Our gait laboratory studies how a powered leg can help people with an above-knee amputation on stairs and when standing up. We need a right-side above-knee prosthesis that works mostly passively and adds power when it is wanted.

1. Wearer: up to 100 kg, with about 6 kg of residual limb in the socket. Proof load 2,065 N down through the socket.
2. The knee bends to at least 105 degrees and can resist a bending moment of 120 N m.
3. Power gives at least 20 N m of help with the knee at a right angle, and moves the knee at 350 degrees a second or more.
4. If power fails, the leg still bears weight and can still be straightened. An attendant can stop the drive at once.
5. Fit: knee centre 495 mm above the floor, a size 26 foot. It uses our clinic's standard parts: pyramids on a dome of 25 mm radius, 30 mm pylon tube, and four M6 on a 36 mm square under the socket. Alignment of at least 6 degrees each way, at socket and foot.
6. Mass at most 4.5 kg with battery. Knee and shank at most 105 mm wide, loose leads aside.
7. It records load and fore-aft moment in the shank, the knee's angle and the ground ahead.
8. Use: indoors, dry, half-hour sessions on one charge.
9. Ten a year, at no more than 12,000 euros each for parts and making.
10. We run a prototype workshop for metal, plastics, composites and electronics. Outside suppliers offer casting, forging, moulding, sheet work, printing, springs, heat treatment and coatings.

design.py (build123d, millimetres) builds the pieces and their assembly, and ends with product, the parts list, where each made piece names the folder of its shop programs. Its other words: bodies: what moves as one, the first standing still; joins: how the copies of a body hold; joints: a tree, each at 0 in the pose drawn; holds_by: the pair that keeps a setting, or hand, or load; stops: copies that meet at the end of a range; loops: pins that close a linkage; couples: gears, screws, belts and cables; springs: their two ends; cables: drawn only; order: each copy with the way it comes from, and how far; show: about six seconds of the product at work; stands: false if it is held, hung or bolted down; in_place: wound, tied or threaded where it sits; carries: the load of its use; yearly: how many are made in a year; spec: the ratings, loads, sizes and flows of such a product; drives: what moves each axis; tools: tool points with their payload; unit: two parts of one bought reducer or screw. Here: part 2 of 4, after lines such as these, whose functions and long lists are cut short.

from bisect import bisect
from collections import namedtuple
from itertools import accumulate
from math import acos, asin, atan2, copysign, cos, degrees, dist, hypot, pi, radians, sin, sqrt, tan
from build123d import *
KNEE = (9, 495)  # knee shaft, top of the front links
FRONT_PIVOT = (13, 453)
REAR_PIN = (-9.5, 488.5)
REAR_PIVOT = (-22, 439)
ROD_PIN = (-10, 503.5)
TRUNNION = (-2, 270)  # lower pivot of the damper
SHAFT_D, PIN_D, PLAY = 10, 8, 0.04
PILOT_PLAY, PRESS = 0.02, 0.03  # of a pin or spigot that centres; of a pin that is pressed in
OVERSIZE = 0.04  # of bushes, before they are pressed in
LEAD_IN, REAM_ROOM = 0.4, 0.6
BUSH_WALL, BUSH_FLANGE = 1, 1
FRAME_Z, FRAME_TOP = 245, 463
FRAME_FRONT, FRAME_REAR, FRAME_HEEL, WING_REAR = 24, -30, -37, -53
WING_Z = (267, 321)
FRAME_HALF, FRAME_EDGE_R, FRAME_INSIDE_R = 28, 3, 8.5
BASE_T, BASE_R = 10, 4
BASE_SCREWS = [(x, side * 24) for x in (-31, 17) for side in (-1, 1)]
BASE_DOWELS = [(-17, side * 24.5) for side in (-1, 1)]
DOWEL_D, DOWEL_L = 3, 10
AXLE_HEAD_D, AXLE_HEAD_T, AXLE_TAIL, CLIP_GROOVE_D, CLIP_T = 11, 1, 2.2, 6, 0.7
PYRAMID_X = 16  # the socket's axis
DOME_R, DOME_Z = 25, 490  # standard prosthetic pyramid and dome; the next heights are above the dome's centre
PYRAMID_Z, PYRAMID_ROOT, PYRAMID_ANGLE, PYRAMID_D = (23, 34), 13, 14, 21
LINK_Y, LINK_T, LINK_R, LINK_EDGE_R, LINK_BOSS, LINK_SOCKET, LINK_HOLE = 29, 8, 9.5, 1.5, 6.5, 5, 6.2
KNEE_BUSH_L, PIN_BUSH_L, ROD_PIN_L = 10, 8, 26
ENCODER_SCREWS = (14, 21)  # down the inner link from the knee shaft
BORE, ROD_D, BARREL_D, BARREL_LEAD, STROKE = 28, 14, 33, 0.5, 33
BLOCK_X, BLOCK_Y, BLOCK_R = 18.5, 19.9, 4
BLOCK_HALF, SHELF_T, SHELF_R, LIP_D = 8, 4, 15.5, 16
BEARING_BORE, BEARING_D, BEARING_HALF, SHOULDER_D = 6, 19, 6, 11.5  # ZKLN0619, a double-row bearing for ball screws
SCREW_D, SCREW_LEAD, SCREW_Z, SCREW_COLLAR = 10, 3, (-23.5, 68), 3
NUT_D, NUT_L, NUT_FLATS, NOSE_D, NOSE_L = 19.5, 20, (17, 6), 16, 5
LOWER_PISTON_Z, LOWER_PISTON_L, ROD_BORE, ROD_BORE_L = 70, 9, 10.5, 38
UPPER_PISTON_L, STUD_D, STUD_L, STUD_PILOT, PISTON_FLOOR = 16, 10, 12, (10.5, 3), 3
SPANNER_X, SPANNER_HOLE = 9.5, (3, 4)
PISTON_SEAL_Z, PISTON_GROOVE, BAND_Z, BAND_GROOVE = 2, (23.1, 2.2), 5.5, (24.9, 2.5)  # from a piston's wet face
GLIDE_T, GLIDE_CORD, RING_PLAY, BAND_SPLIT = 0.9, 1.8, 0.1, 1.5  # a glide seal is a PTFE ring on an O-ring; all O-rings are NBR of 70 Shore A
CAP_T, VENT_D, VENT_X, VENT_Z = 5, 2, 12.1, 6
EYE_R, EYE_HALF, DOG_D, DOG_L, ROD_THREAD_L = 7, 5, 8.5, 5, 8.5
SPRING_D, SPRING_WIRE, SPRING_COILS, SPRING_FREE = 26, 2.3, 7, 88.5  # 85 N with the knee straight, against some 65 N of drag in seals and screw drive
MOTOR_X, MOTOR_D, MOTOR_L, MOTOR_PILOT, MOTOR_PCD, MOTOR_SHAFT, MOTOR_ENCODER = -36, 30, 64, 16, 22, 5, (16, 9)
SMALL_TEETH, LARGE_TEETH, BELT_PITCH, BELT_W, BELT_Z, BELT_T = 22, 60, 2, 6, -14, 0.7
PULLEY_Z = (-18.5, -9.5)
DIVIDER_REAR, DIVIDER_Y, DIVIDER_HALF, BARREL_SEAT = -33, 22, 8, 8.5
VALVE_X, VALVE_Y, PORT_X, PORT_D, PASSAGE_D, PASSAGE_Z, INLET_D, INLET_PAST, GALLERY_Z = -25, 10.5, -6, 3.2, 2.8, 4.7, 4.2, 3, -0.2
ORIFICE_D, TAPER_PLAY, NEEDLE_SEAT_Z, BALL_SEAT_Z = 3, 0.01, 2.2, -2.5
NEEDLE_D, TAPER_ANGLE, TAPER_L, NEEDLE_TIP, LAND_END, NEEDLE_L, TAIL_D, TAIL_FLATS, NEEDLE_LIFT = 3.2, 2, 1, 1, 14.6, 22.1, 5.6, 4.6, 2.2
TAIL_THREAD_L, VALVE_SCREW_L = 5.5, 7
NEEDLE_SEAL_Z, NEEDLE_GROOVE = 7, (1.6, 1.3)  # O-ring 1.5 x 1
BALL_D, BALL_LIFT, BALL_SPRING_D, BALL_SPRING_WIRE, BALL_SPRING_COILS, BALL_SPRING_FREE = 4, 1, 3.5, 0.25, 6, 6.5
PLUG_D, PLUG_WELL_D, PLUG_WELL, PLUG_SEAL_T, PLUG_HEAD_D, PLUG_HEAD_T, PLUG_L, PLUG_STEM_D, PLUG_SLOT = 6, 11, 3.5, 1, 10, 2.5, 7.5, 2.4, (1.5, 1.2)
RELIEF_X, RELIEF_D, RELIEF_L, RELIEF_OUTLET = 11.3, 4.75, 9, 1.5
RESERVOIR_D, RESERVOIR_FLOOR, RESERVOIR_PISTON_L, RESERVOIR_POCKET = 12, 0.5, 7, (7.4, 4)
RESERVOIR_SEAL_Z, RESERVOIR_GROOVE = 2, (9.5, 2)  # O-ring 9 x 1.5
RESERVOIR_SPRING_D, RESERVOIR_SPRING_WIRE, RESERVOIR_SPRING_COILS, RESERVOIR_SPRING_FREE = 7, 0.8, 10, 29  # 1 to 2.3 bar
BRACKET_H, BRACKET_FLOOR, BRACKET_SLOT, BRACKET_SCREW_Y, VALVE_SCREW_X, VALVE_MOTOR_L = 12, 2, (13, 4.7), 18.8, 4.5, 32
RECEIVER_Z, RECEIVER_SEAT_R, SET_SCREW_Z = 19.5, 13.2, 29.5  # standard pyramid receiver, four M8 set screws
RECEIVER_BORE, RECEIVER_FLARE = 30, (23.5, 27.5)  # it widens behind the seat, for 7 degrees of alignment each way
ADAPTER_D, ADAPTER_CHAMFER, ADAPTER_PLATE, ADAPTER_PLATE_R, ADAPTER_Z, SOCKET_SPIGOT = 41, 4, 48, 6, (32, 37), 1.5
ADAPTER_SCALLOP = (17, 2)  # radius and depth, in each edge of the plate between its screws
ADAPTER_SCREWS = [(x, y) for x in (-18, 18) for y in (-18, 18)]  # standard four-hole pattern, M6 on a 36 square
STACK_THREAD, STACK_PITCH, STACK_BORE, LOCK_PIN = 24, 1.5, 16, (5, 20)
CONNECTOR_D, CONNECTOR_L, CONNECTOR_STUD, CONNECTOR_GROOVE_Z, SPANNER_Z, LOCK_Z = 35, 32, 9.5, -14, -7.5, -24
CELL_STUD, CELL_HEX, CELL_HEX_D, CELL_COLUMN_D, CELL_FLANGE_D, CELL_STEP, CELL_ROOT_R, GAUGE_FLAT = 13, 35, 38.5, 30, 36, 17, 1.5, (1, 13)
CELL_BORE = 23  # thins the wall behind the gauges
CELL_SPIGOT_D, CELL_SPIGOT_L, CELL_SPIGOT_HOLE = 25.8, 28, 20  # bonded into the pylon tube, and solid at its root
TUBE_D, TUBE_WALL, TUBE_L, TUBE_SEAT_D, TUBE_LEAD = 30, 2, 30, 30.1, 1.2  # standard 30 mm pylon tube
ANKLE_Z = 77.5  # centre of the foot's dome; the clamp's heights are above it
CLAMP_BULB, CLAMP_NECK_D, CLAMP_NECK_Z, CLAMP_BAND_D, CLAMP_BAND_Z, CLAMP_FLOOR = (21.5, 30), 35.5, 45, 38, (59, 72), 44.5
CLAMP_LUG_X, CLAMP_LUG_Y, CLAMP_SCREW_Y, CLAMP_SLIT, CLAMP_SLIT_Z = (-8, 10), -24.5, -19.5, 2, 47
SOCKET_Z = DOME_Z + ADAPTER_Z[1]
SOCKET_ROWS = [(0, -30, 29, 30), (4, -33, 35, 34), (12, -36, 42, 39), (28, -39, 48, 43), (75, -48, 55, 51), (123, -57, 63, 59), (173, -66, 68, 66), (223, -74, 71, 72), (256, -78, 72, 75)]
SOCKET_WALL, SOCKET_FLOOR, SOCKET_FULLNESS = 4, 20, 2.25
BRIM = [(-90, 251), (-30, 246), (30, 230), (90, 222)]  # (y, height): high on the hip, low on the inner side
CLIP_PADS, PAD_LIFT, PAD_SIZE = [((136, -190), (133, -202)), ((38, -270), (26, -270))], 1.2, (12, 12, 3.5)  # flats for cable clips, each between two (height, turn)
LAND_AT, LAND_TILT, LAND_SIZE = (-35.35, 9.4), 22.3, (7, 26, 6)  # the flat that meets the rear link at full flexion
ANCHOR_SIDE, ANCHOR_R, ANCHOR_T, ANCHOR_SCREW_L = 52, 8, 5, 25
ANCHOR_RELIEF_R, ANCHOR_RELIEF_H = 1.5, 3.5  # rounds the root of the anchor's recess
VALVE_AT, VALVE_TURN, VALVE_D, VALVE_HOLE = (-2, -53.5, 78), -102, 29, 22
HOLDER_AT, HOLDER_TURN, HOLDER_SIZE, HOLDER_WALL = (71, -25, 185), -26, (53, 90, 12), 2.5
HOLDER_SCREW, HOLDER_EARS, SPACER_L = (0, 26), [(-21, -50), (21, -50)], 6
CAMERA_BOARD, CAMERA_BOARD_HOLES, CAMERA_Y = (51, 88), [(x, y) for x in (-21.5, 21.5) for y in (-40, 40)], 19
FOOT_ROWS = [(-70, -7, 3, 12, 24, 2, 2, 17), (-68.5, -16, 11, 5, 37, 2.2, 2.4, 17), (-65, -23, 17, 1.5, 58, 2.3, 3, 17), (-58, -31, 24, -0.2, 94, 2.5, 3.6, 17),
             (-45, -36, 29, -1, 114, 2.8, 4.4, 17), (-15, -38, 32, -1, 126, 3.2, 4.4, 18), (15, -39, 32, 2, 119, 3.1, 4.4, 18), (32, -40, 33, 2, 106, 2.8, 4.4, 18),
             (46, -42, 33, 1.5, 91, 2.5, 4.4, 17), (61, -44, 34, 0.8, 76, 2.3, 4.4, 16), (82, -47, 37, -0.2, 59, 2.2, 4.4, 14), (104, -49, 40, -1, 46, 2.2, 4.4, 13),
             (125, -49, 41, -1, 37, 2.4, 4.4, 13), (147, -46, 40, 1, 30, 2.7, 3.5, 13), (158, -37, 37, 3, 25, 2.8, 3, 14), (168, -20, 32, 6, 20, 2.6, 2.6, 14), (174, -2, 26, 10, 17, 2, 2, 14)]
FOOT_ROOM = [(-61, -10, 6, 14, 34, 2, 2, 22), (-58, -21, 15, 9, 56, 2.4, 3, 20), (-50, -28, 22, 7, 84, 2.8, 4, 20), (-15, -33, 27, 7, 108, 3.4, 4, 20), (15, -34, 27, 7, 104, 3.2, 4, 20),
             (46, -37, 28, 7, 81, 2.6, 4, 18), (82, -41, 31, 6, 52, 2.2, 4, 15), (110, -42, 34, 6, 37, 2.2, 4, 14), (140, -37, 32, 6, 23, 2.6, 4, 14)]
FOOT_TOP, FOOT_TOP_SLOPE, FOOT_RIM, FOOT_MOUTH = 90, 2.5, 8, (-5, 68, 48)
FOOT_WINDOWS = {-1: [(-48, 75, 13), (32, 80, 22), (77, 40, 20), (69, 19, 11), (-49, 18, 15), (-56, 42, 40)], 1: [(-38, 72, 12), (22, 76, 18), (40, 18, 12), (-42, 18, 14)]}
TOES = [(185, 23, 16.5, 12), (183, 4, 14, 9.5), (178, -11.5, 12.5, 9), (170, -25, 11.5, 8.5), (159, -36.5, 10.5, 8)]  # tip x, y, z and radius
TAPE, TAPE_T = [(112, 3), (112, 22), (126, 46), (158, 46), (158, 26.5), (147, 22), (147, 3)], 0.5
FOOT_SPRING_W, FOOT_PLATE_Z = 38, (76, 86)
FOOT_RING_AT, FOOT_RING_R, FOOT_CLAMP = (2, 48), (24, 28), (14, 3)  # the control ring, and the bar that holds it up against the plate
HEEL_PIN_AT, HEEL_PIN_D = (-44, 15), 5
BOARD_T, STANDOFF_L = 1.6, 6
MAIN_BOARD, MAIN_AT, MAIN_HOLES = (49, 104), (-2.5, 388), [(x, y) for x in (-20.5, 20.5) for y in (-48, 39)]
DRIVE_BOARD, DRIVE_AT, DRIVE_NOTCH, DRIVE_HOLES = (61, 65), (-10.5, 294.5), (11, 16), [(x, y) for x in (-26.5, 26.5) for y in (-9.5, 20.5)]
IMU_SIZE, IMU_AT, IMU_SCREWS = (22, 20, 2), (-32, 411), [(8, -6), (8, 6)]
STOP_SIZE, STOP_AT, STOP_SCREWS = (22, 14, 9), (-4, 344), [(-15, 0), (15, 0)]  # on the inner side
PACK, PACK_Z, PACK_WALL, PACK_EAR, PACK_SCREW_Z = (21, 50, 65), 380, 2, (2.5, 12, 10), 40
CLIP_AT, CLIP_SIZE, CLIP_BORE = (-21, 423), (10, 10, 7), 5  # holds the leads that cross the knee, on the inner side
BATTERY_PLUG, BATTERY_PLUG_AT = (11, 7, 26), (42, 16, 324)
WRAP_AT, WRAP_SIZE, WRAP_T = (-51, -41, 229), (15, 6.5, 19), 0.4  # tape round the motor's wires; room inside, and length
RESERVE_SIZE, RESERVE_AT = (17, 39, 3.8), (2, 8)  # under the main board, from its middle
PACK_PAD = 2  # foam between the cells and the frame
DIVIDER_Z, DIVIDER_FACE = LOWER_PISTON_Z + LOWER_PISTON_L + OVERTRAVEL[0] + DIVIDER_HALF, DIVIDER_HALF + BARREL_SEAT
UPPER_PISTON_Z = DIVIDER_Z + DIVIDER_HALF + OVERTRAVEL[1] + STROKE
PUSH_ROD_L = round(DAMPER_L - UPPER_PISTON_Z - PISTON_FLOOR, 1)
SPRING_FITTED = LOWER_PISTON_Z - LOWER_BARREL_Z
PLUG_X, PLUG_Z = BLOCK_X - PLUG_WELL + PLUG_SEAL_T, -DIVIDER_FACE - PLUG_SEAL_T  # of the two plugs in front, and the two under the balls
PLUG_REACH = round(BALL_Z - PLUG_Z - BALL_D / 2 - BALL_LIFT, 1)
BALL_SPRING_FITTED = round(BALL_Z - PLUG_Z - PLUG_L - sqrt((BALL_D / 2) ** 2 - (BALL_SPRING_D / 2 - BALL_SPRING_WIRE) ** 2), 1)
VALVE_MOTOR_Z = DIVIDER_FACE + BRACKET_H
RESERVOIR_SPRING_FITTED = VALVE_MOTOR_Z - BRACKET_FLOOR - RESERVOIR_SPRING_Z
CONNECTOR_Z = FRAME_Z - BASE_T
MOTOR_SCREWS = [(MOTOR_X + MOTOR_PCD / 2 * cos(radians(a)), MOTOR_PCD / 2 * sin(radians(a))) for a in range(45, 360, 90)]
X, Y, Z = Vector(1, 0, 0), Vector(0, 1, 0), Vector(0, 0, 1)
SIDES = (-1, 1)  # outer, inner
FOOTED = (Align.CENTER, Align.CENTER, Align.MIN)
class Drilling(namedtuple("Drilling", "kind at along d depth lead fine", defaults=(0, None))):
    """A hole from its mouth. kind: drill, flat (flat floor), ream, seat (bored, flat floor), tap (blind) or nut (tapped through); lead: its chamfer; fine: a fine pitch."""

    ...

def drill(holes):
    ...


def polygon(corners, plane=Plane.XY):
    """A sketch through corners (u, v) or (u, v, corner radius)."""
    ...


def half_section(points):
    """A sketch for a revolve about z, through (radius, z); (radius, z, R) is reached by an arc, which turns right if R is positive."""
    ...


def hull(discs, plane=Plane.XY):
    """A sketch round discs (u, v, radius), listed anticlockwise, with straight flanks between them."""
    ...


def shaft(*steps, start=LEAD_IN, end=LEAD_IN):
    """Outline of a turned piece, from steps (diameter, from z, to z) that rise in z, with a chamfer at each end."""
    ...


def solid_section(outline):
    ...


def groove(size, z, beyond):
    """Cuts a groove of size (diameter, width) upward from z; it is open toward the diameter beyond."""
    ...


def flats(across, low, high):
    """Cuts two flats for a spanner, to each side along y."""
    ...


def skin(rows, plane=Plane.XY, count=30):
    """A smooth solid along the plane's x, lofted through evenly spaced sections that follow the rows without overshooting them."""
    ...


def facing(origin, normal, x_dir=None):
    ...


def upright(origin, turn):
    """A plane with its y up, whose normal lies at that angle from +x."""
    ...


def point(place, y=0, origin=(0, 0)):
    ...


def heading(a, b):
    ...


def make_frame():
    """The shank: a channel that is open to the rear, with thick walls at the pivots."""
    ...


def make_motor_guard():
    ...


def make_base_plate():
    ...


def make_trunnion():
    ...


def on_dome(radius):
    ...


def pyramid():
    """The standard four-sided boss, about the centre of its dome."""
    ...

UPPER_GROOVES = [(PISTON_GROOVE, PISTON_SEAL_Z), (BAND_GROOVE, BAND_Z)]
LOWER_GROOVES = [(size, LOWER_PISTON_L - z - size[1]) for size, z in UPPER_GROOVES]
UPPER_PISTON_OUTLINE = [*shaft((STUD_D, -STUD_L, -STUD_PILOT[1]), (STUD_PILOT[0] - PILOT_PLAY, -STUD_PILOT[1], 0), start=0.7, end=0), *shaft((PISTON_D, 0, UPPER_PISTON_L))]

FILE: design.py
STUD_RELIEF = (STUD_D - 1.5, 2)
STUD_RELIEF_Z = -STUD_PILOT[1] - STUD_RELIEF[1]


def upper_piston_holes():
    depth = UPPER_PISTON_L - PISTON_FLOOR
    return [Drilling("tap", (0, 0, UPPER_PISTON_L), -Z, STUD_D, depth - DOG_L, 0, 1), Drilling("seat", (0, 0, UPPER_PISTON_L), -Z, DOG_D, depth),
            *[Drilling("drill", (side * SPANNER_X, 0, UPPER_PISTON_L), -Z, *SPANNER_HOLE) for side in SIDES]]


def make_upper_piston():
    """Screws into the piston rod with a pin spanner. Its stud is centred by a pilot, and the push rod by its dog."""
    with BuildPart() as piston:
        revolve(solid_section(UPPER_PISTON_OUTLINE), Axis.Z)
        groove(STUD_RELIEF, STUD_RELIEF_Z, STUD_D)
        for size, z in UPPER_GROOVES:
            groove(size, z, BORE)
        drill(upper_piston_holes())
    return piston.part


PUSH_ROD_D = STUD_D - PLAY
PUSH_ROD_OUTLINE = [*shaft((DOG_D - PILOT_PLAY, -PUSH_ROD_L, DOG_L - PUSH_ROD_L), end=0), (PUSH_ROD_D / 2, DOG_L + 0.7 - PUSH_ROD_L), (PUSH_ROD_D / 2, -sqrt(EYE_R**2 - PUSH_ROD_D**2 / 4)),
                    (EYE_R, 0, -EYE_R), (0, EYE_R, -EYE_R)]


def push_rod_holes():
    """The eye is ground to suit the rod pin, which is pressed in."""
    return [Drilling("ream", (0, side * EYE_HALF, 0), Y * -side, round(PIN_D - PILOT_PLAY - PRESS, 2), 2 * EYE_HALF, 0.3) for side in SIDES]


def make_push_rod():
    with BuildPart() as rod:
        revolve(half_section([(0, -PUSH_ROD_L), *PUSH_ROD_OUTLINE]), Axis.Z)
        Box(4 * EYE_R, 2 * EYE_HALF, 3 * PUSH_ROD_L, mode=Mode.INTERSECT)
        drill(push_rod_holes())
    return rod.part


TAPER_R, SEAT_STEP = (ORIFICE_D - TAPER_PLAY) / 2, (NEEDLE_D - PLAY - ORIFICE_D) / 2
TAPER_END_R = TAPER_R - TAPER_L * tan(radians(TAPER_ANGLE))
NEEDLE_OUTLINE = [(TAPER_END_R - NEEDLE_TIP, -TAPER_L - NEEDLE_TIP), (TAPER_END_R, -TAPER_L), (TAPER_R, -TAPER_PLAY / 2),
                  *shaft((NEEDLE_D - PLAY, SEAT_STEP, LAND_END), (TAIL_D, LAND_END, NEEDLE_L), start=0, end=0.3)]


def needle_holes():
    return [Drilling("tap", (0, 0, NEEDLE_L), -Z, 3, TAIL_THREAD_L)]


def make_needle():
    """The slender taper meters stance over the first millimetre of lift, 0.33 mm2 a millimetre; the tip then opens 4 mm2 for the swing.
    The taper is ground to suit its orifice and stays just clear of it, so that the needle shuts on its 45 degree shoulder and cannot wedge.
    The land is hardly wider than the seat, so that 220 bar push it open with only 21 N. Its tail is the nut of the valve motor's screw; two flats keep it from turning."""
    with BuildPart() as needle:
        revolve(solid_section(NEEDLE_OUTLINE), Axis.Z)
        groove(NEEDLE_GROOVE, NEEDLE_SEAL_Z, NEEDLE_D)
        Box(2 * TAIL_D, TAIL_FLATS, 3 * NEEDLE_L, mode=Mode.INTERSECT)
        drill(needle_holes())
    return needle.part


FILL_PLUG_OUTLINE = [*shaft((PLUG_STEM_D, -PLUG_REACH, -PLUG_L), start=0.2, end=0), *shaft((PLUG_D, -PLUG_L, 0), (PLUG_HEAD_D, 0, PLUG_HEAD_T), start=0.7)]
PLUG_RELIEF = (4.6, 1.5)


def make_fill_plug():
    """Closes a filling port or a check valve, where its stem guides the ball's spring and limits the ball's lift."""
    with BuildPart() as plug:
        revolve(solid_section(FILL_PLUG_OUTLINE), Axis.Z)
        groove(PLUG_RELIEF, -PLUG_RELIEF[1], PLUG_D)
        with Locations((0, 0, PLUG_HEAD_T)):
            Box(PLUG_HEAD_D + 1, PLUG_SLOT[0], 2 * PLUG_SLOT[1], mode=Mode.SUBTRACT)
    return plug.part


RESERVOIR_PISTON_OUTLINE = shaft((RESERVOIR_D - 2 * PLAY, 0, RESERVOIR_PISTON_L))
RESERVOIR_PISTON_POCKET = Drilling("flat", (0, 0, RESERVOIR_PISTON_L), -Z, *RESERVOIR_POCKET)


def make_reservoir_piston():
    with BuildPart() as piston:
        revolve(solid_section(RESERVOIR_PISTON_OUTLINE), Axis.Z)
        groove(RESERVOIR_GROOVE, RESERVOIR_SEAL_Z, RESERVOIR_D)
        drill([RESERVOIR_PISTON_POCKET])
    return piston.part


BRACKET_PLAN = (2 * (VALVE_X - DIVIDER_REAR), 2 * DIVIDER_Y)


def valve_bracket_holes():
    holes = [Drilling("flat", (0, 0, 0), Z, RESERVOIR_POCKET[0], BRACKET_H - BRACKET_FLOOR), Drilling("drill", (0, 0, BRACKET_H), -Z, VENT_D, BRACKET_FLOOR)]
    for side in SIDES:
        holes += [Drilling("drill", (0, side * BRACKET_SCREW_Y, BRACKET_H), -Z, 3.4, BRACKET_H),
                  *[Drilling("drill", (x, side * VALVE_Y, BRACKET_H), -Z, d, BRACKET_FLOOR) for x, d in ((0, 4.1), (-VALVE_SCREW_X, 1.8), (VALVE_SCREW_X, 1.8))]]
    return holes


def make_valve_bracket():
    """Carries both valve motors upright beside the barrel, and seats the reservoir's spring; its slots guide the needles' flats."""
    with BuildPart() as bracket:
        with BuildSketch():
            RectangleRounded(*BRACKET_PLAN, BLOCK_R)
        extrude(amount=BRACKET_H)
        with BuildSketch(), Locations((0, -VALVE_Y), (0, VALVE_Y)):
            RectangleRounded(*BRACKET_SLOT, 2)
        extrude(amount=BRACKET_H - BRACKET_FLOOR, mode=Mode.SUBTRACT)
        drill(valve_bracket_holes())
    return bracket.part


def make_extension_spring():
    return make_ring(SPRING_D - 2 * SPRING_WIRE, SPRING_D, SPRING_FITTED)


def make_ball_spring():
    return make_ring(BALL_SPRING_D - 2 * BALL_SPRING_WIRE, BALL_SPRING_D, BALL_SPRING_FITTED)


def make_reservoir_spring():
    return make_ring(RESERVOIR_SPRING_D - 2 * RESERVOIR_SPRING_WIRE, RESERVOIR_SPRING_D, RESERVOIR_SPRING_FITTED)


# ================================================================ adapters and pylon
SEAT_EDGE = sqrt(DOME_R**2 - RECEIVER_Z**2)
RECEIVER_SEAT = [on_dome(RECEIVER_SEAT_R), (SEAT_EDGE, RECEIVER_Z, DOME_R)]
RECEIVER_ROOM = [(RECEIVER_BORE / 2, ADAPTER_Z[1]), (RECEIVER_BORE / 2, RECEIVER_FLARE[1]), (RECEIVER_SEAT_R, RECEIVER_FLARE[0])]


def set_screw_planes(back):
    """Planes that lie so far back from the pyramid's four faces, and look away from them."""
    tilt = radians(PYRAMID_ANGLE)
    tip = Vector(PYRAMID_ROOT / 2 + (SET_SCREW_Z - PYRAMID_Z[0]) * tan(tilt), 0, SET_SCREW_Z)
    out = Vector(cos(tilt), 0, -sin(tilt))
    return [Plane((tip + out * back).rotate(Axis.Z, a), z_dir=out.rotate(Axis.Z, a)) for a in range(0, 360, 90)]


def set_screw_holes(back):
    return [Drilling("nut", p.origin, -p.z_dir, 8, back - 1) for p in set_screw_planes(back)]


def socket_adapter_holes():
    return [Drilling("nut", (x, y, ADAPTER_Z[1]), -Z, 6, ADAPTER_Z[1] - ADAPTER_Z[0]) for x, y in ADAPTER_SCREWS] + set_screw_holes(14)


ADAPTER_OUTLINE = shaft((ADAPTER_D, RECEIVER_Z, ADAPTER_Z[0]), start=ADAPTER_CHAMFER, end=0)


def make_socket_adapter():
    with BuildPart() as adapter:
        revolve(half_section([(RECEIVER_BORE / 2, ADAPTER_Z[0]), *RECEIVER_ROOM[1:], *RECEIVER_SEAT, *ADAPTER_OUTLINE]), Axis.Z)
        with BuildSketch(Plane.XY.offset(ADAPTER_Z[0])):
            RectangleRounded(ADAPTER_PLATE, ADAPTER_PLATE, ADAPTER_PLATE_R)
            Circle(RECEIVER_BORE / 2, mode=Mode.SUBTRACT)
            with PolarLocations(ADAPTER_PLATE / 2 + ADAPTER_SCALLOP[0] - ADAPTER_SCALLOP[1], 4):
                Circle(ADAPTER_SCALLOP[0], mode=Mode.SUBTRACT)
        extrude(amount=ADAPTER_Z[1] - ADAPTER_Z[0])
        drill(socket_adapter_holes())
    return adapter.part


STACK_RELIEF = (STACK_THREAD - 2.3, 2.5)
CONNECTOR_OUTLINE = [*shaft((CONNECTOR_D, -CONNECTOR_L, 0), start=0.5, end=0.5), *shaft((STACK_THREAD, 0, CONNECTOR_STUD), start=0, end=1)]
CONNECTOR_GROOVE = (CONNECTOR_D - 1.4, 1.2)


def connector_holes():
    rim = lambda angle, z: ((X * CONNECTOR_D / 2).rotate(Axis.Z, angle) + Z * z, -X.rotate(Axis.Z, angle))
    return [Drilling("drill", (0, 0, -CONNECTOR_L), Z, STACK_BORE, CONNECTOR_L + CONNECTOR_STUD),
            Drilling("tap", (0, 0, -CONNECTOR_L), Z, STACK_THREAD, CELL_STUD + 2, 0, STACK_PITCH),
            Drilling("nut", *rim(-90, LOCK_Z), 4, 7), *[Drilling("drill", *rim(a, SPANNER_Z), 5, 3.5) for a in range(30, 360, 60)],
            Drilling("ream", (0, STACK_THREAD / 2, BASE_T / 2), -Y, LOCK_PIN[0], STACK_THREAD / 4)]


def make_connector():
    """Screws into the base plate with a pin spanner, and is then reamed with it for the lock pin; a set screw locks the load cell in it."""
    with BuildPart() as connector:
        revolve(solid_section(CONNECTOR_OUTLINE), Axis.Z)
        groove(STACK_RELIEF, 0, STACK_THREAD)
        groove(CONNECTOR_GROOVE, CONNECTOR_GROOVE_Z, CONNECTOR_D)
        drill(connector_holes())
    return connector.part


CELL_FOOT = -3 * CELL_STEP - CELL_SPIGOT_L
CELL_SPIGOT = [*shaft((CELL_SPIGOT_D, CELL_FOOT, -3 * CELL_STEP - CELL_ROOT_R), start=1, end=0), (CELL_SPIGOT_D / 2 + CELL_ROOT_R, -3 * CELL_STEP, CELL_ROOT_R)]
CELL_FLANGE = shaft((CELL_FLANGE_D, -3 * CELL_STEP, -2 * CELL_STEP), start=0.5, end=0.5)
CELL_COLUMN = [(CELL_COLUMN_D / 2 + CELL_ROOT_R, -2 * CELL_STEP), (CELL_COLUMN_D / 2, CELL_ROOT_R - 2 * CELL_STEP, CELL_ROOT_R),
               (CELL_COLUMN_D / 2, -CELL_STEP - CELL_ROOT_R), (CELL_COLUMN_D / 2 + CELL_ROOT_R, -CELL_STEP, CELL_ROOT_R)]
CELL_HEAD = [*shaft((CELL_HEX_D, -CELL_STEP, 0), start=0.5, end=0.5), *shaft((STACK_THREAD, 0, CELL_STUD), start=0, end=1)]
CELL_CHAMBER, CELL_CHAMBER_Z = (CELL_BORE, GAUGE_FLAT[1] - 2), 1 - 1.5 * CELL_STEP - GAUGE_FLAT[1] / 2
GAUGE_AT = (0, GAUGE_FLAT[0] - CELL_COLUMN_D / 2, -1.5 * CELL_STEP)


def load_cell_holes():
    return [Drilling("drill", (0, 0, CELL_FOOT), Z, STACK_BORE, CELL_SPIGOT_HOLE), Drilling("flat", (0, 0, CELL_STUD), -Z, STACK_BORE, CELL_STUD + 2 * CELL_STEP)]


def make_load_cell():
    """A hollow column between a hexagon and the tube's spigot, with a radius at each root; the gauges' terminal sits on its flat."""
    with BuildPart() as cell:
        revolve(solid_section(CELL_SPIGOT + CELL_FLANGE + CELL_COLUMN + CELL_HEAD), Axis.Z)
        groove(STACK_RELIEF, 0, STACK_THREAD)
        groove(CELL_CHAMBER, CELL_CHAMBER_Z, STACK_BORE - 1)
        with BuildSketch():
            Circle(CELL_HEX_D)
            RegularPolygon(CELL_HEX / 2, 6, major_radius=False, mode=Mode.SUBTRACT)
        extrude(amount=-CELL_STEP, mode=Mode.SUBTRACT)
        with Locations(GAUGE_AT):
            Box(CELL_COLUMN_D, 2, GAUGE_FLAT[1], align=(Align.CENTER, Align.MAX, Align.CENTER), mode=Mode.SUBTRACT)
        drill(load_cell_holes())
    return cell.part


TUBE_MOUTH = [(TUBE_D / 2 - TUBE_WALL, TUBE_L - TUBE_LEAD), (TUBE_D / 2 - TUBE_WALL + TUBE_LEAD, TUBE_L)]


def make_pylon_tube():
    """Its upper mouth clears the radius at the root of the load cell's spigot."""
    with BuildPart() as tube:
        revolve(half_section([(TUBE_D / 2, TUBE_L), (TUBE_D / 2, 0), (TUBE_D / 2 - TUBE_WALL, 0), *TUBE_MOUTH]), Axis.Z)
    return tube.part


CLAMP_OUTLINE = [(SEAT_EDGE + 1.5, RECEIVER_Z), (*CLAMP_BULB, -15), (CLAMP_BULB[0] - 2, CLAMP_BULB[1] + 7.5, -15), (CLAMP_NECK_D / 2, CLAMP_NECK_Z, 17), (CLAMP_NECK_D / 2, CLAMP_BAND_Z[0])]
CLAMP_SCREW_Z = sum(CLAMP_BAND_Z) / 2


def tube_clamp_holes():
    near, far = CLAMP_LUG_X
    return [Drilling("seat", (0, 0, CLAMP_BAND_Z[1]), -Z, TUBE_SEAT_D, CLAMP_BAND_Z[1] - CLAMP_FLOOR, LEAD_IN),
            Drilling("flat", (near - 8, CLAMP_SCREW_Y, CLAMP_SCREW_Z), X, 9.5, 8),
            Drilling("drill", (near, CLAMP_SCREW_Y, CLAMP_SCREW_Z), X, 5.5, -near),
            Drilling("nut", (CLAMP_SLIT / 2, CLAMP_SCREW_Y, CLAMP_SCREW_Z), X, 5, far), *set_screw_holes(15)]


def make_tube_clamp():
    """A slit collar for the pylon tube above a pyramid receiver."""
    low, high = CLAMP_BAND_Z
    with BuildPart() as clamp:
        revolve(half_section([(RECEIVER_SEAT_R, low), (RECEIVER_SEAT_R, ADAPTER_Z[1]), *RECEIVER_ROOM, *RECEIVER_SEAT, *CLAMP_OUTLINE]), Axis.Z)
        with BuildSketch(Plane.XY.offset(low)):
            Circle(CLAMP_BAND_D / 2)
            add(polygon([(CLAMP_LUG_X[0], 0), (CLAMP_LUG_X[0], CLAMP_LUG_Y, 1), (CLAMP_LUG_X[1], CLAMP_LUG_Y, 1), (CLAMP_LUG_X[1], 0)]))
        extrude(amount=high - low)
        with BuildSketch(Plane.XZ), Locations((0, high)):
            SlotOverall(2 * (high - CLAMP_SLIT_Z), CLAMP_SLIT, rotation=90)
        extrude(amount=TUBE_D, mode=Mode.SUBTRACT)
        drill(tube_clamp_holes())
    return clamp.part


# ================================================================ socket and holders
VALVE_PLANE, HOLDER_PLANE = upright(VALVE_AT, VALVE_TURN), upright(HOLDER_AT, HOLDER_TURN)
HOLDER_POSTS = [(*HOLDER_SCREW, 0), *[(x, y, -SPACER_L) for x, y in HOLDER_EARS]]


def on_socket(height, turn, lift=1):
    """A point just off the socket's wall, so high above its base and at that angle from the front."""
    k = bisect([row[0] for row in SOCKET_ROWS], height)
    below, above = SOCKET_ROWS[k - 1:k + 1]
    _, rear, front, half = (a + (b - a) * (height - below[0]) / (above[0] - below[0]) for a, b in zip(below, above))
    x, y = (copysign(abs(f(radians(turn))) ** (2 / SOCKET_FULLNESS), f(radians(turn))) for f in (cos, sin))
    return Vector(PYRAMID_X + (front + rear) / 2 + x * ((front - rear) / 2 + lift), y * (half + lift), SOCKET_Z + height)


def clip_pad(ends):
    """The middle of a flat on the socket, with x along the lead and z outward."""
    a, b = (on_socket(*end, PAD_LIFT) for end in ends)
    middle = (a + b) / 2
    return facing(middle, (b - a).cross(Vector(middle.X - PYRAMID_X, middle.Y).cross(b - a)), b - a)


def socket_skin(rows):
    return skin([(z, rear, front, -half, half, SOCKET_FULLNESS, SOCKET_FULLNESS, 0) for z, rear, front, half in rows], Plane((0, 0, 0), Z, Y), 24)


def make_socket():
    room = [(z, rear + SOCKET_WALL, front - SOCKET_WALL, half - SOCKET_WALL) for z, rear, front, half in SOCKET_ROWS[2:]]
    room[0] = (SOCKET_FLOOR, *room[0][1:])
    with BuildPart() as socket:
        add(socket_skin(SOCKET_ROWS))
        for at in HOLDER_POSTS:
            with Locations(HOLDER_PLANE.shift_origin(HOLDER_PLANE.from_local_coords((*at[:2], 0))).offset(at[2])):
                Cylinder(4.5, 24, align=(Align.CENTER, Align.CENTER, Align.MAX))
        with Locations(VALVE_PLANE):
            Cylinder(VALVE_D / 2, 12, align=(Align.CENTER, Align.CENTER, Align.MAX))
            Cylinder(VALVE_D / 2 + 0.3, 8, align=FOOTED, mode=Mode.SUBTRACT)
        with Locations(*[Pos(-PYRAMID_X, 0, -SOCKET_Z) * clip_pad(ends) for ends in CLIP_PADS]):
            Box(*PAD_SIZE, align=(Align.CENTER, Align.CENTER, Align.MAX))
        with Locations(Pos(point(LAND_AT)) * Rot(0, 90 - LAND_TILT, 0)):
            Box(*LAND_SIZE, align=FOOTED)
        add(socket_skin(room), mode=Mode.SUBTRACT)
        with BuildSketch(Plane.YZ):
            with BuildLine():
                Spline(*BRIM)
                Polyline(BRIM[-1], (BRIM[-1][0], 300), (BRIM[0][0], 300), BRIM[0])
            make_face()
        extrude(amount=100, both=True, mode=Mode.SUBTRACT)
        with BuildSketch(Plane.XY.offset(SOCKET_FLOOR - ANCHOR_T)):
            RectangleRounded(ANCHOR_SIDE + 0.6, ANCHOR_SIDE + 0.6, ANCHOR_R)
        extrude(amount=ANCHOR_T + 1, mode=Mode.SUBTRACT)
        with BuildPart(mode=Mode.SUBTRACT) as relief:
            with BuildSketch(Plane.XY.offset(SOCKET_FLOOR - ANCHOR_T)):
                RectangleRounded(ANCHOR_SIDE, ANCHOR_SIDE, ANCHOR_R)
                offset(amount=ANCHOR_RELIEF_R)
            extrude(amount=ANCHOR_RELIEF_H)
            fillet(relief.edges().filter_by(Plane.XY), ANCHOR_RELIEF_R)
        with BuildSketch():
            Circle(RECEIVER_BORE / 2 - 0.25)
        extrude(amount=-SOCKET_SPIGOT)
        drill([Drilling("drill", VALVE_AT, -VALVE_PLANE.z_dir, VALVE_HOLE + 0.4, 14), *[Drilling("drill", (x, y, 0), Z, 6.6, SOCKET_FLOOR) for x, y in ADAPTER_SCREWS],
               *[Drilling("flat", HOLDER_PLANE.from_local_coords(at), -HOLDER_PLANE.z_dir, 4, 5) for at in HOLDER_POSTS]])
    return socket.part


def socket_anchor_holes():
    return [Drilling("drill", (x, y, ANCHOR_T), -Z, 6.6, ANCHOR_T, 3.4) for x, y in ADAPTER_SCREWS]


def make_socket_anchor():
    with BuildPart() as anchor:
        with BuildSketch():
            RectangleRounded(ANCHOR_SIDE, ANCHOR_SIDE, ANCHOR_R)
        extrude(amount=ANCHOR_T)
        drill(socket_anchor_holes())
    return anchor.part

def make_camera_holder():
    width, height, depth = HOLDER_SIZE
    with BuildPart() as holder:
        with BuildSketch():
            RectangleRounded(width, height, 2)
        extrude(amount=depth)
        with BuildSketch(Plane.XY.offset(HOLDER_WALL)):
            Rectangle(width - 2 * HOLDER_WALL, height - 2 * HOLDER_WALL)
            with Locations(*CAMERA_BOARD_HOLES):
                Rectangle(7, 7, mode=Mode.SUBTRACT)
        extrude(amount=depth, mode=Mode.SUBTRACT)
        with BuildSketch(), Locations(*[(x, y + 2.5) for x, y in HOLDER_EARS]):
            SlotCenterToCenter(5, 9, rotation=90)
        extrude(amount=HOLDER_WALL)
        drill([*[Drilling("drill", (x, y, 0), Z, 3.4, HOLDER_WALL) for x, y, _ in HOLDER_POSTS], *[Drilling("drill", (x, y, depth), -Z, 1.7, 7) for x, y in CAMERA_BOARD_HOLES]])
    return holder.part


SUPPLY_HOLE, CHARGING_HOLE = Drilling("drill", (15, 17, -PACK[2] / 2), -Z, 6, 2 * PACK_WALL), Drilling("drill", (11, PACK[1] / 2, 24), Y, 4, 2 * PACK_WALL)


def make_battery_holder():
    """The two leads lie in slots that are open to its back, so that the pack goes in with its plugs on."""
    depth, width, height = PACK[0] + PACK_WALL, PACK[1] + 2 * PACK_WALL + 0.6, PACK[2] + 2 * PACK_WALL + 0.6
    from_back = (Align.MIN, Align.CENTER, Align.CENTER)
    with BuildPart() as holder:
        Box(depth, width, height, align=from_back)
        fillet(holder.edges().filter_by(Axis.Z).group_by(Axis.X)[-1], 7)
        fillet([e for e in holder.edges() if abs(e.center().Z) > height / 2 - 0.1 and e.center().X > 0.1], 2.5)
        extrude(pack_plan(0.3), PACK[2] / 2 + 0.3, both=True, mode=Mode.SUBTRACT)
        with BuildSketch(Plane.YZ):
            SlotOverall(height + 2 * PACK_EAR[2], PACK_EAR[1], rotation=90)
            Rectangle(width, height - PACK_WALL, mode=Mode.SUBTRACT)
        extrude(amount=PACK_EAR[0])
        drill([*[Drilling("drill", (0, 0, side * PACK_SCREW_Z), X, 3.4, PACK_EAR[0]) for side in SIDES], SUPPLY_HOLE, CHARGING_HOLE])
        for hole in (SUPPLY_HOLE, CHARGING_HOLE):
            with Locations(Plane(hole.at, X, hole.along)):
                Box(depth, hole.d - 0.5, hole.depth, align=(Align.MAX, Align.CENTER, Align.MIN), mode=Mode.SUBTRACT)
    return holder.part


def pack_plan(play, back=0):
    half = PACK[1] / 2 + play
    return polygon([(back, -half), (PACK[0], -half, 5), (PACK[0], half, 5), (back, half)])


# ================================================================ circuit boards, bare
def board_outline(size, notch=None):
    x, y = size[0] / 2, size[1] / 2
    corner = [(x - notch[0], -y, 1.5), (x - notch[0], notch[1] - y, 1.5), (x, notch[1] - y, 1.5)] if notch else [(x, -y, 1.5)]
    return polygon([(-x, -y, 1.5), *corner, (x, y, 1.5), (-x, y, 1.5)])


def board(outline, holes, d):
    with BuildPart() as laminate:
        extrude(outline, BOARD_T)
        with Locations(*holes):
            Hole(d / 2)
    return laminate.part


def make_main_board():
    return board(board_outline(MAIN_BOARD), MAIN_HOLES, 2.7)


def make_drive_board():
    return board(board_outline(DRIVE_BOARD, DRIVE_NOTCH), DRIVE_HOLES, 2.7)


def make_camera_board():
    return board(board_outline(CAMERA_BOARD), CAMERA_BOARD_HOLES, 2.7)


# ================================================================ bought: foot
def make_foot_shell():
    with BuildPart() as shell:
        add(skin(FOOT_ROWS, count=40))
        for x, y, z, radius in TOES:
            way = Vector(1, 0.06 - y / 600, -0.12).normalized()
            with Locations(Plane(Vector(x, y, z), z_dir=way)):
                add(toe(radius))
        with Locations(Pos(0, 0, FOOT_TOP) * Rot(0, -FOOT_TOP_SLOPE, 0)):
            Box(400, 200, 100, align=FOOTED, mode=Mode.SUBTRACT)
        Box(400, 200, 10, align=(Align.CENTER, Align.CENTER, Align.MAX), mode=Mode.SUBTRACT)  # flat pads under heel and ball
        add(skin(FOOT_ROOM, count=20).split(Plane.XY.offset(FOOT_TOP - FOOT_RIM), Keep.BOTTOM), mode=Mode.SUBTRACT)
        with BuildSketch(Plane.XY.offset(FOOT_TOP + 3)), Locations((FOOT_MOUTH[0], 0)):
            SlotOverall(*FOOT_MOUTH[1:])
        extrude(amount=-2 * FOOT_RIM, mode=Mode.SUBTRACT)
        for side, window in FOOT_WINDOWS.items():
            extrude(polygon(window, Plane.XZ), 60, Y * side, mode=Mode.SUBTRACT)
    return shell.part


def toe(radius):
    with BuildPart() as digit:
        revolve(half_section([(0, -52), (0.55 * radius, -52), (radius, -radius), (0, 0, -radius)]), Axis.Z)
    return digit.part


def make_forefoot_tape():
    wrapped = lambda t: skin([(x, y0 - t, y1 + t, z0 - t, z1 + t, *rest) for x, y0, y1, z0, z1, *rest in FOOT_ROWS], count=40)
    with BuildPart() as tape:
        extrude(polygon(TAPE, Plane.XZ), 60, both=True)
        add(wrapped(TAPE_T), mode=Mode.INTERSECT)
        add(skin(FOOT_ROWS, count=40), mode=Mode.SUBTRACT)
    return tape.part


def make_foot_pyramid():
    """Dome and pyramid on a plate that holds the springs, with the lug of the control ring's link behind."""
    low, high = (z - ANKLE_Z for z in FOOT_PLATE_Z)
    with BuildPart() as top:
        revolve(half_section([(0, high), on_dome(sqrt(DOME_R**2 - high**2)), (*on_dome(sqrt(DOME_R**2 - PYRAMID_Z[0] ** 2)), -DOME_R), (0, PYRAMID_Z[0])]), Axis.Z)
        add(pyramid())
        with BuildSketch(Plane.XY.offset(low)), Locations((FOOT_MOUTH[0], 0)):
            SlotOverall(FOOT_MOUTH[1] - 4, FOOT_MOUTH[2] - 0.4)
        extrude(amount=high - low + 4)
        fillet(top.edges().filter_by_position(Axis.Z, high + 3.9, high + 4.1).filter_by(lambda e: hypot(e.center().X, e.center().Y) > 22.5), 3)
        extrude(polygon([(-41, low + 2), (-41, low - 14, 4), (-32, low - 14, 4), (-30, low + 2)], Plane.XZ), FOOT_SPRING_W / 2 + 2, both=True)
        drill(Drilling("flat", (-36.5, side * (FOOT_SPRING_W / 2 + 2), low - 9), Y * -side, 3, 3) for side in SIDES)
    return top.part


def make_c_spring():
    with BuildPart() as spring:
        with BuildSketch(Plane.XZ):
            with Locations((2, 54)):
                Circle(40)
                Circle(34, mode=Mode.SUBTRACT)
            with Locations((0, FOOT_PLATE_Z[0])):
                Rectangle(100, 40, align=(Align.CENTER, Align.MIN), mode=Mode.SUBTRACT)
            with Locations((0, FOOT_PLATE_Z[0] - 14)):
                Rectangle(50, 40, align=(Align.MAX, Align.MIN), mode=Mode.SUBTRACT)
        extrude(amount=FOOT_SPRING_W / 2, both=True)
    return spring.part


def make_control_ring():
    with BuildPart() as ring:
        with BuildSketch(Plane.XZ), Locations(FOOT_RING_AT):
            Circle(FOOT_RING_R[1])
            Circle(FOOT_RING_R[0], mode=Mode.SUBTRACT)
        extrude(amount=FOOT_SPRING_W / 2 - 2, both=True)
    return ring.part


def make_foot_clamp():
    """About the control ring's middle; without its bolts"""
    width, thickness = FOOT_CLAMP
    with BuildPart() as bar:
        with BuildSketch(Plane.XZ):
            Circle(FOOT_RING_R[0])
            with Locations((0, FOOT_RING_R[0] - thickness)):
                Rectangle(width, 2 * thickness, align=(Align.CENTER, Align.MIN), mode=Mode.INTERSECT)
        extrude(amount=FOOT_SPRING_W / 2 - 1, both=True)
    return bar.part


def make_sole_spring():
    with BuildPart() as spring:
        extrude(polygon([(-50, 7.4), (130, 6.4), (130, 9.5), (75, 14, 200), (-25, 14, 30), (-50, 24)], Plane.XZ), FOOT_SPRING_W / 2 + 1, both=True)
        drill([Drilling("drill", point(HEEL_PIN_AT, -FOOT_SPRING_W), Y, HEEL_PIN_D, 2 * FOOT_SPRING_W)])
    return spring.part


# ================================================================ bought: drive
def make_motor():
    with BuildPart() as motor:
        revolve(solid_section(shaft((MOTOR_PILOT, -1.5, 0), (MOTOR_D, 0, MOTOR_L), (MOTOR_ENCODER[0], MOTOR_L, MOTOR_L + MOTOR_ENCODER[1]), start=0, end=1)), Axis.Z)
        drill([Drilling("flat", (0, 0, -1.5), Z, MOTOR_SHAFT + 0.05, 8), Drilling("flat", (0, 0, 6), Z, 14.4, 50), *motor_holes()])
    return motor.part


def motor_holes():
    return [Drilling("tap", (x - MOTOR_X, y, 0), Z, 3, 5) for x, y in MOTOR_SCREWS]


def make_motor_rotor():
    with BuildPart() as rotor:
        revolve(solid_section(shaft((MOTOR_SHAFT, -19, 6.1), (14, 6.1, 55.9))), Axis.Z)
        with Locations((0, 0.5 - MOTOR_SHAFT / 2, -19)):
            Box(MOTOR_SHAFT, 1, 10, align=(Align.CENTER, Align.MAX, Align.MIN), mode=Mode.SUBTRACT)
    return rotor.part


def pulley_r(teeth):
    return teeth * BELT_PITCH / (2 * pi) - 0.25


def toothed(teeth, z):
    with BuildSketch(Plane.XY.offset(z)) as wheel:
        Circle(pulley_r(teeth))
        with PolarLocations(pulley_r(teeth) - 0.2, teeth):
            Circle(0.55, mode=Mode.SUBTRACT)
    return wheel.sketch


PULLEY_SCREW = Drilling("nut", (0, -6.5, BELT_Z - 6.5), Y, 3, 5)


def make_motor_pulley():
    with BuildPart() as pulley:
        extrude(toothed(SMALL_TEETH, BELT_Z), BELT_W / 2 + 0.3, both=True)
        with Locations(*[(0, 0, BELT_Z + side * (BELT_W / 2 + 0.65)) for side in SIDES]):
            Cylinder(8.5, 0.7)
        with Locations((0, 0, BELT_Z - 9)):
            Cylinder(6.5, 5, align=FOOTED)
        Hole(MOTOR_SHAFT / 2)
        drill([PULLEY_SCREW])
    return pulley.part


KEY = (2, 2, 8)  # DIN 6885
KEY_AT = (BEARING_BORE / 2 - 0.2, 0, BELT_Z + 1)


def make_screw_pulley():
    with BuildPart() as pulley:
        extrude(toothed(LARGE_TEETH, PULLEY_Z[0]), PULLEY_Z[1] - PULLEY_Z[0])
        with Locations((0, 0, PULLEY_Z[1])):
            Cylinder(SHOULDER_D / 2, -BEARING_HALF - PULLEY_Z[1], align=FOOTED)
        Hole(BEARING_BORE / 2)
        with Locations(KEY_AT):
            Box(KEY[0] + 0.2, KEY[1], 4 * KEY[2], mode=Mode.SUBTRACT)
    return pulley.part


def make_key():
    with BuildPart() as key:
        Box(*KEY)
    return key.part


def make_belt():
    """Its back, without the teeth"""
    loop = lambda t: hull([(MOTOR_X, 0, pulley_r(SMALL_TEETH) + t), (0, 0, pulley_r(LARGE_TEETH) + t)])
    with BuildPart() as belt:
        extrude(loop(BELT_T), BELT_W / 2, both=True)
        extrude(loop(0), BELT_W / 2, both=True, mode=Mode.SUBTRACT)
    return belt.part


def make_ball_screw():
    collar = BEARING_HALF + SCREW_COLLAR
    with BuildPart() as screw:
        revolve(solid_section(shaft((BEARING_BORE, SCREW_Z[0], BEARING_HALF), (SHOULDER_D, BEARING_HALF, collar), (SCREW_D, collar, SCREW_Z[1]))), Axis.Z)
        with Locations(KEY_AT):
            Box(*KEY, mode=Mode.SUBTRACT)
    return screw.part


def make_ball_nut():
    with BuildPart() as nut:
        revolve(solid_section(shaft((NUT_D, -NUT_L, 0), (NOSE_D, 0, NOSE_L))), Axis.Z)
        flats(NUT_FLATS[0], -NUT_L, NUT_FLATS[1] - NUT_L)
        Hole(SCREW_D / 2 + 0.03)
    return nut.part


def valve_motor_holes():
    return [Drilling("nut", (0, side * VALVE_SCREW_X, 0), -Z, 1.6, 2.5) for side in SIDES]


def make_valve_motor():
    with BuildPart() as motor:
        Box(10, 12, 9, align=(Align.CENTER, Align.CENTER, Align.MAX))
        with BuildSketch(Plane.XY.offset(-9)):
            Circle(6)
            Rectangle(10, 12, mode=Mode.INTERSECT)
        extrude(amount=9 - VALVE_MOTOR_L)
        Cylinder(2, 0.7, align=FOOTED)
        drill([Drilling("flat", (0, 0, 0.7), -Z, 3.05, 3.7), Drilling("flat", (0, 0, -3), -Z, 5.2, 2.1), *valve_motor_holes()])
    return motor.part


def make_valve_screw():
    with BuildPart() as screw:
        revolve(solid_section(shaft((5, -5, -3.05), (3, -3.05, VALVE_SCREW_L), start=0, end=0.3)), Axis.Z)
    return screw.part


def make_relief_valve():
    """An insert that opens from the upper chamber to the lower; only its two mouths are drawn"""
    with BuildPart() as valve:
        revolve(solid_section(shaft((RELIEF_D + PRESS, -RELIEF_L, 0))), Axis.Z)
        drill([Drilling("flat", (0, 0, 0), -Z, RELIEF_OUTLET, 2), Drilling("flat", (0, 0, -RELIEF_L), Z, RELIEF_OUTLET, 2)])
    return valve.part


# ================================================================ bought: sensors and supply
def make_knee_encoder():
    with BuildPart() as encoder:
        Cylinder(8, 9, align=FOOTED)
        chamfer(encoder.edges().sort_by(Axis.Z)[-1], 1)
        extrude(hull([(0, 0, 6), (ENCODER_SCREWS[-1], 0, 4)]), 2)
        drill([Drilling("flat", (0, 0, 0), Z, 10, 5), *[Drilling("drill", (x, 0, 0), Z, 2.9, 2) for x in ENCODER_SCREWS]])
    return encoder.part


def make_encoder_magnet():
    with BuildPart() as magnet:
        Cylinder(2, 8, align=(Align.CENTER, Align.CENTER, Align.MAX))
        with BuildSketch():
            RegularPolygon(3.5, 6, major_radius=False)
        extrude(amount=4)
    return magnet.part


def make_strain_gauge():
    """The eight foil gauges lie round the column, a bridge for weight and one for the moment that tells heel from toe; only their potted terminal is drawn"""
    with BuildPart() as gauge:
        Box(7, GAUGE_FLAT[1] - 1, 2.5, align=FOOTED)
        fillet(gauge.edges().filter_by(Axis.Z), 1.5)
    return gauge.part


def make_inertial_sensor():
    with BuildPart() as module:
        Box(*IMU_SIZE, align=FOOTED)
        with Locations((-4, 0, IMU_SIZE[2])):
            Box(4, 4, 1, align=FOOTED)
        with Locations(*IMU_SCREWS):
            Hole(1.35)
    return module.part


def make_stop_switch():
    """Without its tether"""
    with BuildPart() as switch:
        Box(*STOP_SIZE, align=FOOTED)
        fillet(switch.edges().filter_by(Axis.Z), 2)
        Cylinder(5, STOP_SIZE[2] + 3, align=FOOTED)
        extrude(hull([(*at, 3.5) for at in STOP_SCREWS]), 2)
        with Locations(*STOP_SCREWS):
            Hole(1.45)
    return switch.part


def make_battery():
    with BuildPart() as pack:
        extrude(pack_plan(0, PACK_PAD), PACK[2] / 2, both=True)
    return pack.part


def make_reserve_capacitor():
    with BuildPart() as capacitor:
        Box(*RESERVE_SIZE, align=(Align.CENTER, Align.CENTER, Align.MAX))
    return capacitor.part


def make_battery_pad():
    with BuildPart() as pad:
        Box(PACK_PAD, PACK[1] + 0.5, PACK[2] + 0.5, align=(Align.MIN, Align.CENTER, Align.CENTER))
    return pad.part


LENS_MOUNT = Drilling("nut", (0, 0, 7), -Z, 12, 5, 0, 0.5)  # standard M12 x 0.5 lens mount


def make_camera():
    with BuildPart() as camera:
        Box(18, 18, 7, align=FOOTED)
        drill([LENS_MOUNT])
    return camera.part


def make_lens():
    with BuildPart() as lens:
        revolve(half_section([(0, -4), (LENS_MOUNT.d / 2, -4), (LENS_MOUNT.d / 2, 0), (8, 0), (11, 2), (11, 13), (9, 16), (6, 16), (5, 14.5), (0, 15, -25)]), Axis.Z)
    return lens.part


def make_charging_plug():
    with BuildPart() as plug:
        revolve(solid_section([(2.5, 0), (3, 5), (5.5, 7), (5.5, 27), (4.5, 28)]), Axis.Z)
        drill([Drilling("flat", (0, 0, 28), -Z, 5.6, 9)])
    return plug.part


def make_battery_plug():
    with BuildPart() as plug:
        with BuildSketch():
            SlotOverall(*BATTERY_PLUG[:2], rotation=90)
        extrude(amount=BATTERY_PLUG[2] / 2, both=True)
        chamfer(plug.edges().filter_by(Plane.XY), 0.8)
    return plug.part


def make_harness_tape():
    width, height, length = WRAP_SIZE
    with BuildPart() as tape:
        with BuildSketch():
            RectangleRounded(width + 2 * WRAP_T, height + 2 * WRAP_T, 2 + WRAP_T)
            RectangleRounded(width, height, 2, mode=Mode.SUBTRACT)
        extrude(amount=length / 2, both=True)
    return tape.part


def make_cable_clip():
    with BuildPart() as clip:
        Box(*CLIP_SIZE, align=FOOTED)
        chamfer(clip.edges().filter_by(Axis.X).group_by(Axis.Z)[-1], 2)
        with Locations((0, 0, CLIP_SIZE[2] / 2)):
            Cylinder(CLIP_BORE / 2, CLIP_SIZE[0], rotation=(0, 90, 0), mode=Mode.SUBTRACT)
    return clip.part


def make_valve_seat():
    with BuildPart() as seat:
        revolve(solid_section(shaft((VALVE_HOLE, -6, 0), (VALVE_D, 0, 2.5), end=1)), Axis.Z)
        Hole(4)
    return seat.part


def make_valve_body():
    with BuildPart() as valve:
        revolve(solid_section(shaft((8, -5, 2.5), (15, 2.5, 22), end=2)), Axis.Z)
    return valve.part


def make_valve_button():
    with BuildPart() as button:
        revolve(solid_section(shaft((4, 22, 28), (6.5, 28, 33), start=0, end=1)), Axis.Z)
    return button.part


# ================================================================ bought: standard parts
def make_ring(bore, d, length):
    with BuildPart() as ring:
        with BuildSketch():
            Circle(d / 2)
            Circle(bore / 2, mode=Mode.SUBTRACT)
        extrude(amount=length)
    return ring.part


def make_bush(bore, length, play=PLAY - PILOT_PLAY):
    return make_ring(bore + play, bore + 2 * BUSH_WALL + OVERSIZE, length)


def make_flanged_bush(bore, flange_d, length):
    """The flange stands on z = 0, the sleeve points to -z."""
    with BuildPart() as bush:
        revolve(solid_section(shaft((bore + 2 * BUSH_WALL + OVERSIZE, -length, 0), (flange_d, 0, BUSH_FLANGE - 0.05), start=0.3, end=0)), Axis.Z)
        Hole(bore / 2)
    return bush.part


def make_o_ring(bore, cord):
    with BuildPart() as ring:
        Torus((bore + cord) / 2, cord / 2)
    return ring.part


def make_glide_ring(bore, d, groove_size):
    """About the middle of its groove. It is stretched over a fitting cone, or folded into a bore, and then sized back with a sleeve or mandrel."""
    with BuildPart() as ring:
        Cylinder(d / 2, groove_size[1] - RING_PLAY)
        Hole(bore / 2)
    return ring.part


def make_wear_band():
    with BuildPart() as band:
        Cylinder((BORE - PLAY) / 2, BAND_GROOVE[1] - RING_PLAY)
        Hole(BAND_GROOVE[0] / 2)
        Box(BORE, BAND_SPLIT, BORE, align=(Align.MIN, Align.CENTER, Align.CENTER), mode=Mode.SUBTRACT)
    return band.part


def make_ball():
    with BuildPart() as ball:
        Sphere(BALL_D / 2)
    return ball.part


def make_pin(d, low, high):
    with BuildPart() as pin:
        revolve(solid_section(shaft((d, low, high), start=d / 10, end=d / 10)), Axis.Z)
    return pin.part


def screw(d, length, head, key):
    """A socket screw with that head outline; key is its hexagon across the flats."""
    top = head[-1][1]
    with BuildPart() as body:
        revolve(solid_section([(0.38 * d, -length), (d / 2, 0.12 * d - length), *head]), Axis.Z)
        with BuildSketch(Plane.XY.offset(top)):
            RegularPolygon(key / 2, 6, major_radius=False)
        extrude(amount=-0.38 * d, mode=Mode.SUBTRACT)
    return body.part


def make_cap_screw(d, length):
    head, key = {1.6: (3, 1.5), 3: (5.5, 2.5), 5: (8.5, 4)}[d]
    return screw(d, length, [(d / 2, 0), (head / 2, 0), (head / 2, 0.9 * d), (head / 2 - 0.08 * d, d)], key)


def make_button_screw(d, length):
    head, key = {2.5: (4.7, 1.5), 3: (5.7, 2), 4: (7.6, 2.5)}[d]
    return screw(d, length, [(d / 2, 0), (head / 2, 0), (head / 2, 0.08 * d), (0.4 * d, 0.55 * d, -d)], key)


def make_countersunk_screw(d, length):
    return screw(d, length, [(d / 2, -0.62 * d), (1.12 * d, 0)], {4: 2.5, 6: 4}[d])


def make_set_screw(d, length):
    return screw(d, length, [(d / 2, 0)], d / 2)


def make_tapping_screw():
    return screw(2.2, 6.5, [(1.1, 0), (2.1, 0), (2.1, 1), (1.4, 1.8)], 1.5)


def make_nut(d, flats, height):
    with BuildPart() as nut:
        with BuildSketch():
            RegularPolygon(flats / 2, 6, major_radius=False)
            Circle(d / 2, mode=Mode.SUBTRACT)
        extrude(amount=height)
    return nut.part


def make_insert(d):
    with BuildPart() as insert:
        with BuildSketch():
            Circle(d / 2 + 0.5)
            Circle(d / 2, mode=Mode.SUBTRACT)
        extrude(amount=-4)
    return insert.part


def make_standoff():
    with BuildPart() as standoff:
        with BuildSketch():
            RegularPolygon(2.25, 6, major_radius=False)
        extrude(amount=STANDOFF_L)
        Cylinder(1.25, 3, align=(Align.CENTER, Align.CENTER, Align.MAX))
        drill([Drilling("flat", (0, 0, STANDOFF_L), -Z, 2.5, 5)])
    return standoff.part


def make_e_clip():
    with BuildPart() as clip:
        with BuildSketch():
            Circle(6)
            Circle(CLIP_GROOVE_D / 2, mode=Mode.SUBTRACT)
            Rectangle(7, 5.2, align=(Align.MIN, Align.CENTER), mode=Mode.SUBTRACT)
        extrude(amount=CLIP_T)
    return clip.part


# ================================================================ places
DAMPER = Pos(point(TRUNNION)) * Rot(0, 90 - heading(TRUNNION, ROD_PIN), 0)
SOCKET = Pos(PYRAMID_X, 0, SOCKET_Z)
HOLDER, SUCTION_VALVE = SOCKET * HOLDER_PLANE.location, SOCKET * VALVE_PLANE.location
CLIPS = [facing(point(CLIP_AT, FRAME_HALF), Y, -X), *map(clip_pad, CLIP_PADS)]
PACK_PLACE = Pos(FRAME_FRONT, 0, PACK_Z)
MOTOR = DAMPER * Pos(MOTOR_X, 0, SHELF_T - BLOCK_HALF)
WRAP = Plane(WRAP_AT, (0.6, 0, 0.8), (0.8, -0.2, -0.6))
DOWN = Rot(180, 0, 0)
CHARGING_PLUG = Plane((58, 33, 348), z_dir=(0.48, -0.1, -0.87))


def outward(place, side, y, lift=0):
    """At (x, height) and y to that side, with z pointing away from the leg's middle."""
    return facing(point(place, side * y), Y * side, X) * Pos(0, 0, lift)


def link_place(side):
    return facing(point(KNEE, side * LINK_Y), Y * side, point(FRONT_PIVOT) - point(KNEE))


def in_damper(z, x=0, y=0):
    return DAMPER * Pos(x, y, z)


def in_valve(side, z):
    """On the axis of the flexion needle (-1), the reservoir (0) or the extension needle (1), so high above the divider's middle."""
    return in_damper(DIVIDER_Z + z, VALVE_X, side * VALVE_Y)


def in_filling_port(side):
    return DAMPER * facing((PLUG_X, side * VALVE_Y, DIVIDER_Z), X, Y)


def in_piston_grooves(k):
    """The middles of the lower and the upper piston's seal groove (0) or band groove (1)."""
    return [in_damper(z + grooves[k][1] + grooves[k][0][1] / 2) for z, grooves in ((LOWER_PISTON_Z, LOWER_GROOVES), (UPPER_PISTON_Z, UPPER_GROOVES))]


CHECKS = SIDES[::-1]  # the ball that opens in flexion lies under the extension needle
PLUGS = [*[in_valve(side, PLUG_Z) * DOWN for side in CHECKS], *map(in_filling_port, SIDES)]
VALVE_MOTORS = [in_valve(side, VALVE_MOTOR_Z) * facing((0, 0, 0), -Z, Y) for side in SIDES]


if __name__ == "__main__":
    piston_seal, barrel_seal, needle_seal = make_o_ring(23, GLIDE_CORD), make_o_ring(30.5, 1.5), make_o_ring(1.5, 1)
    m25x5, m25x8, m3x6, m3x8, m4x20 = (make_button_screw(*size) for size in ((2.5, 5), (2.5, 8), (3, 6), (3, 8), (4, 20)))
    pivot_bush, axle_bush, pin_bush = make_flanged_bush(PIN_D, 14, 7.5), make_flanged_bush(SHAFT_D, 18, 7), make_bush(PIN_D, PIN_BUSH_L)
    trunnion, needle, plug, set_screw = make_trunnion(), make_needle(), make_fill_plug(), make_set_screw(8, 12)
    rear_link = facing(point(REAR_PIVOT), Y, point(REAR_PIN) - point(REAR_PIVOT))
    lower_barrel, upper_barrel = in_damper(DIVIDER_Z - DIVIDER_HALF) * DOWN, in_damper(DIVIDER_Z + DIVIDER_HALF)
    imu, stop = outward(IMU_AT, -1, FRAME_HALF), outward(STOP_AT, 1, FRAME_HALF)
    camera = HOLDER * Pos(0, CAMERA_Y, HOLDER_SIZE[2] + BOARD_T)

    assembly = Compound(children=[
        Pos(0, 0, FRAME_Z) * make_frame(),  # Frame-1
        Pos(0, 0, FRAME_Z) * make_base_plate(),  # Base plate-1
        *[Pos(x, y, CONNECTOR_Z) * DOWN * m4x20 for x, y in BASE_SCREWS],  # Base screw
        *[Pos(x, y, FRAME_Z - DOWEL_L / 2) * make_pin(DOWEL_D, 0, DOWEL_L) for x, y in BASE_DOWELS],  # Base dowel
        Pos(0, 0, WING_Z[0]) * make_motor_guard(),  # Motor guard-1
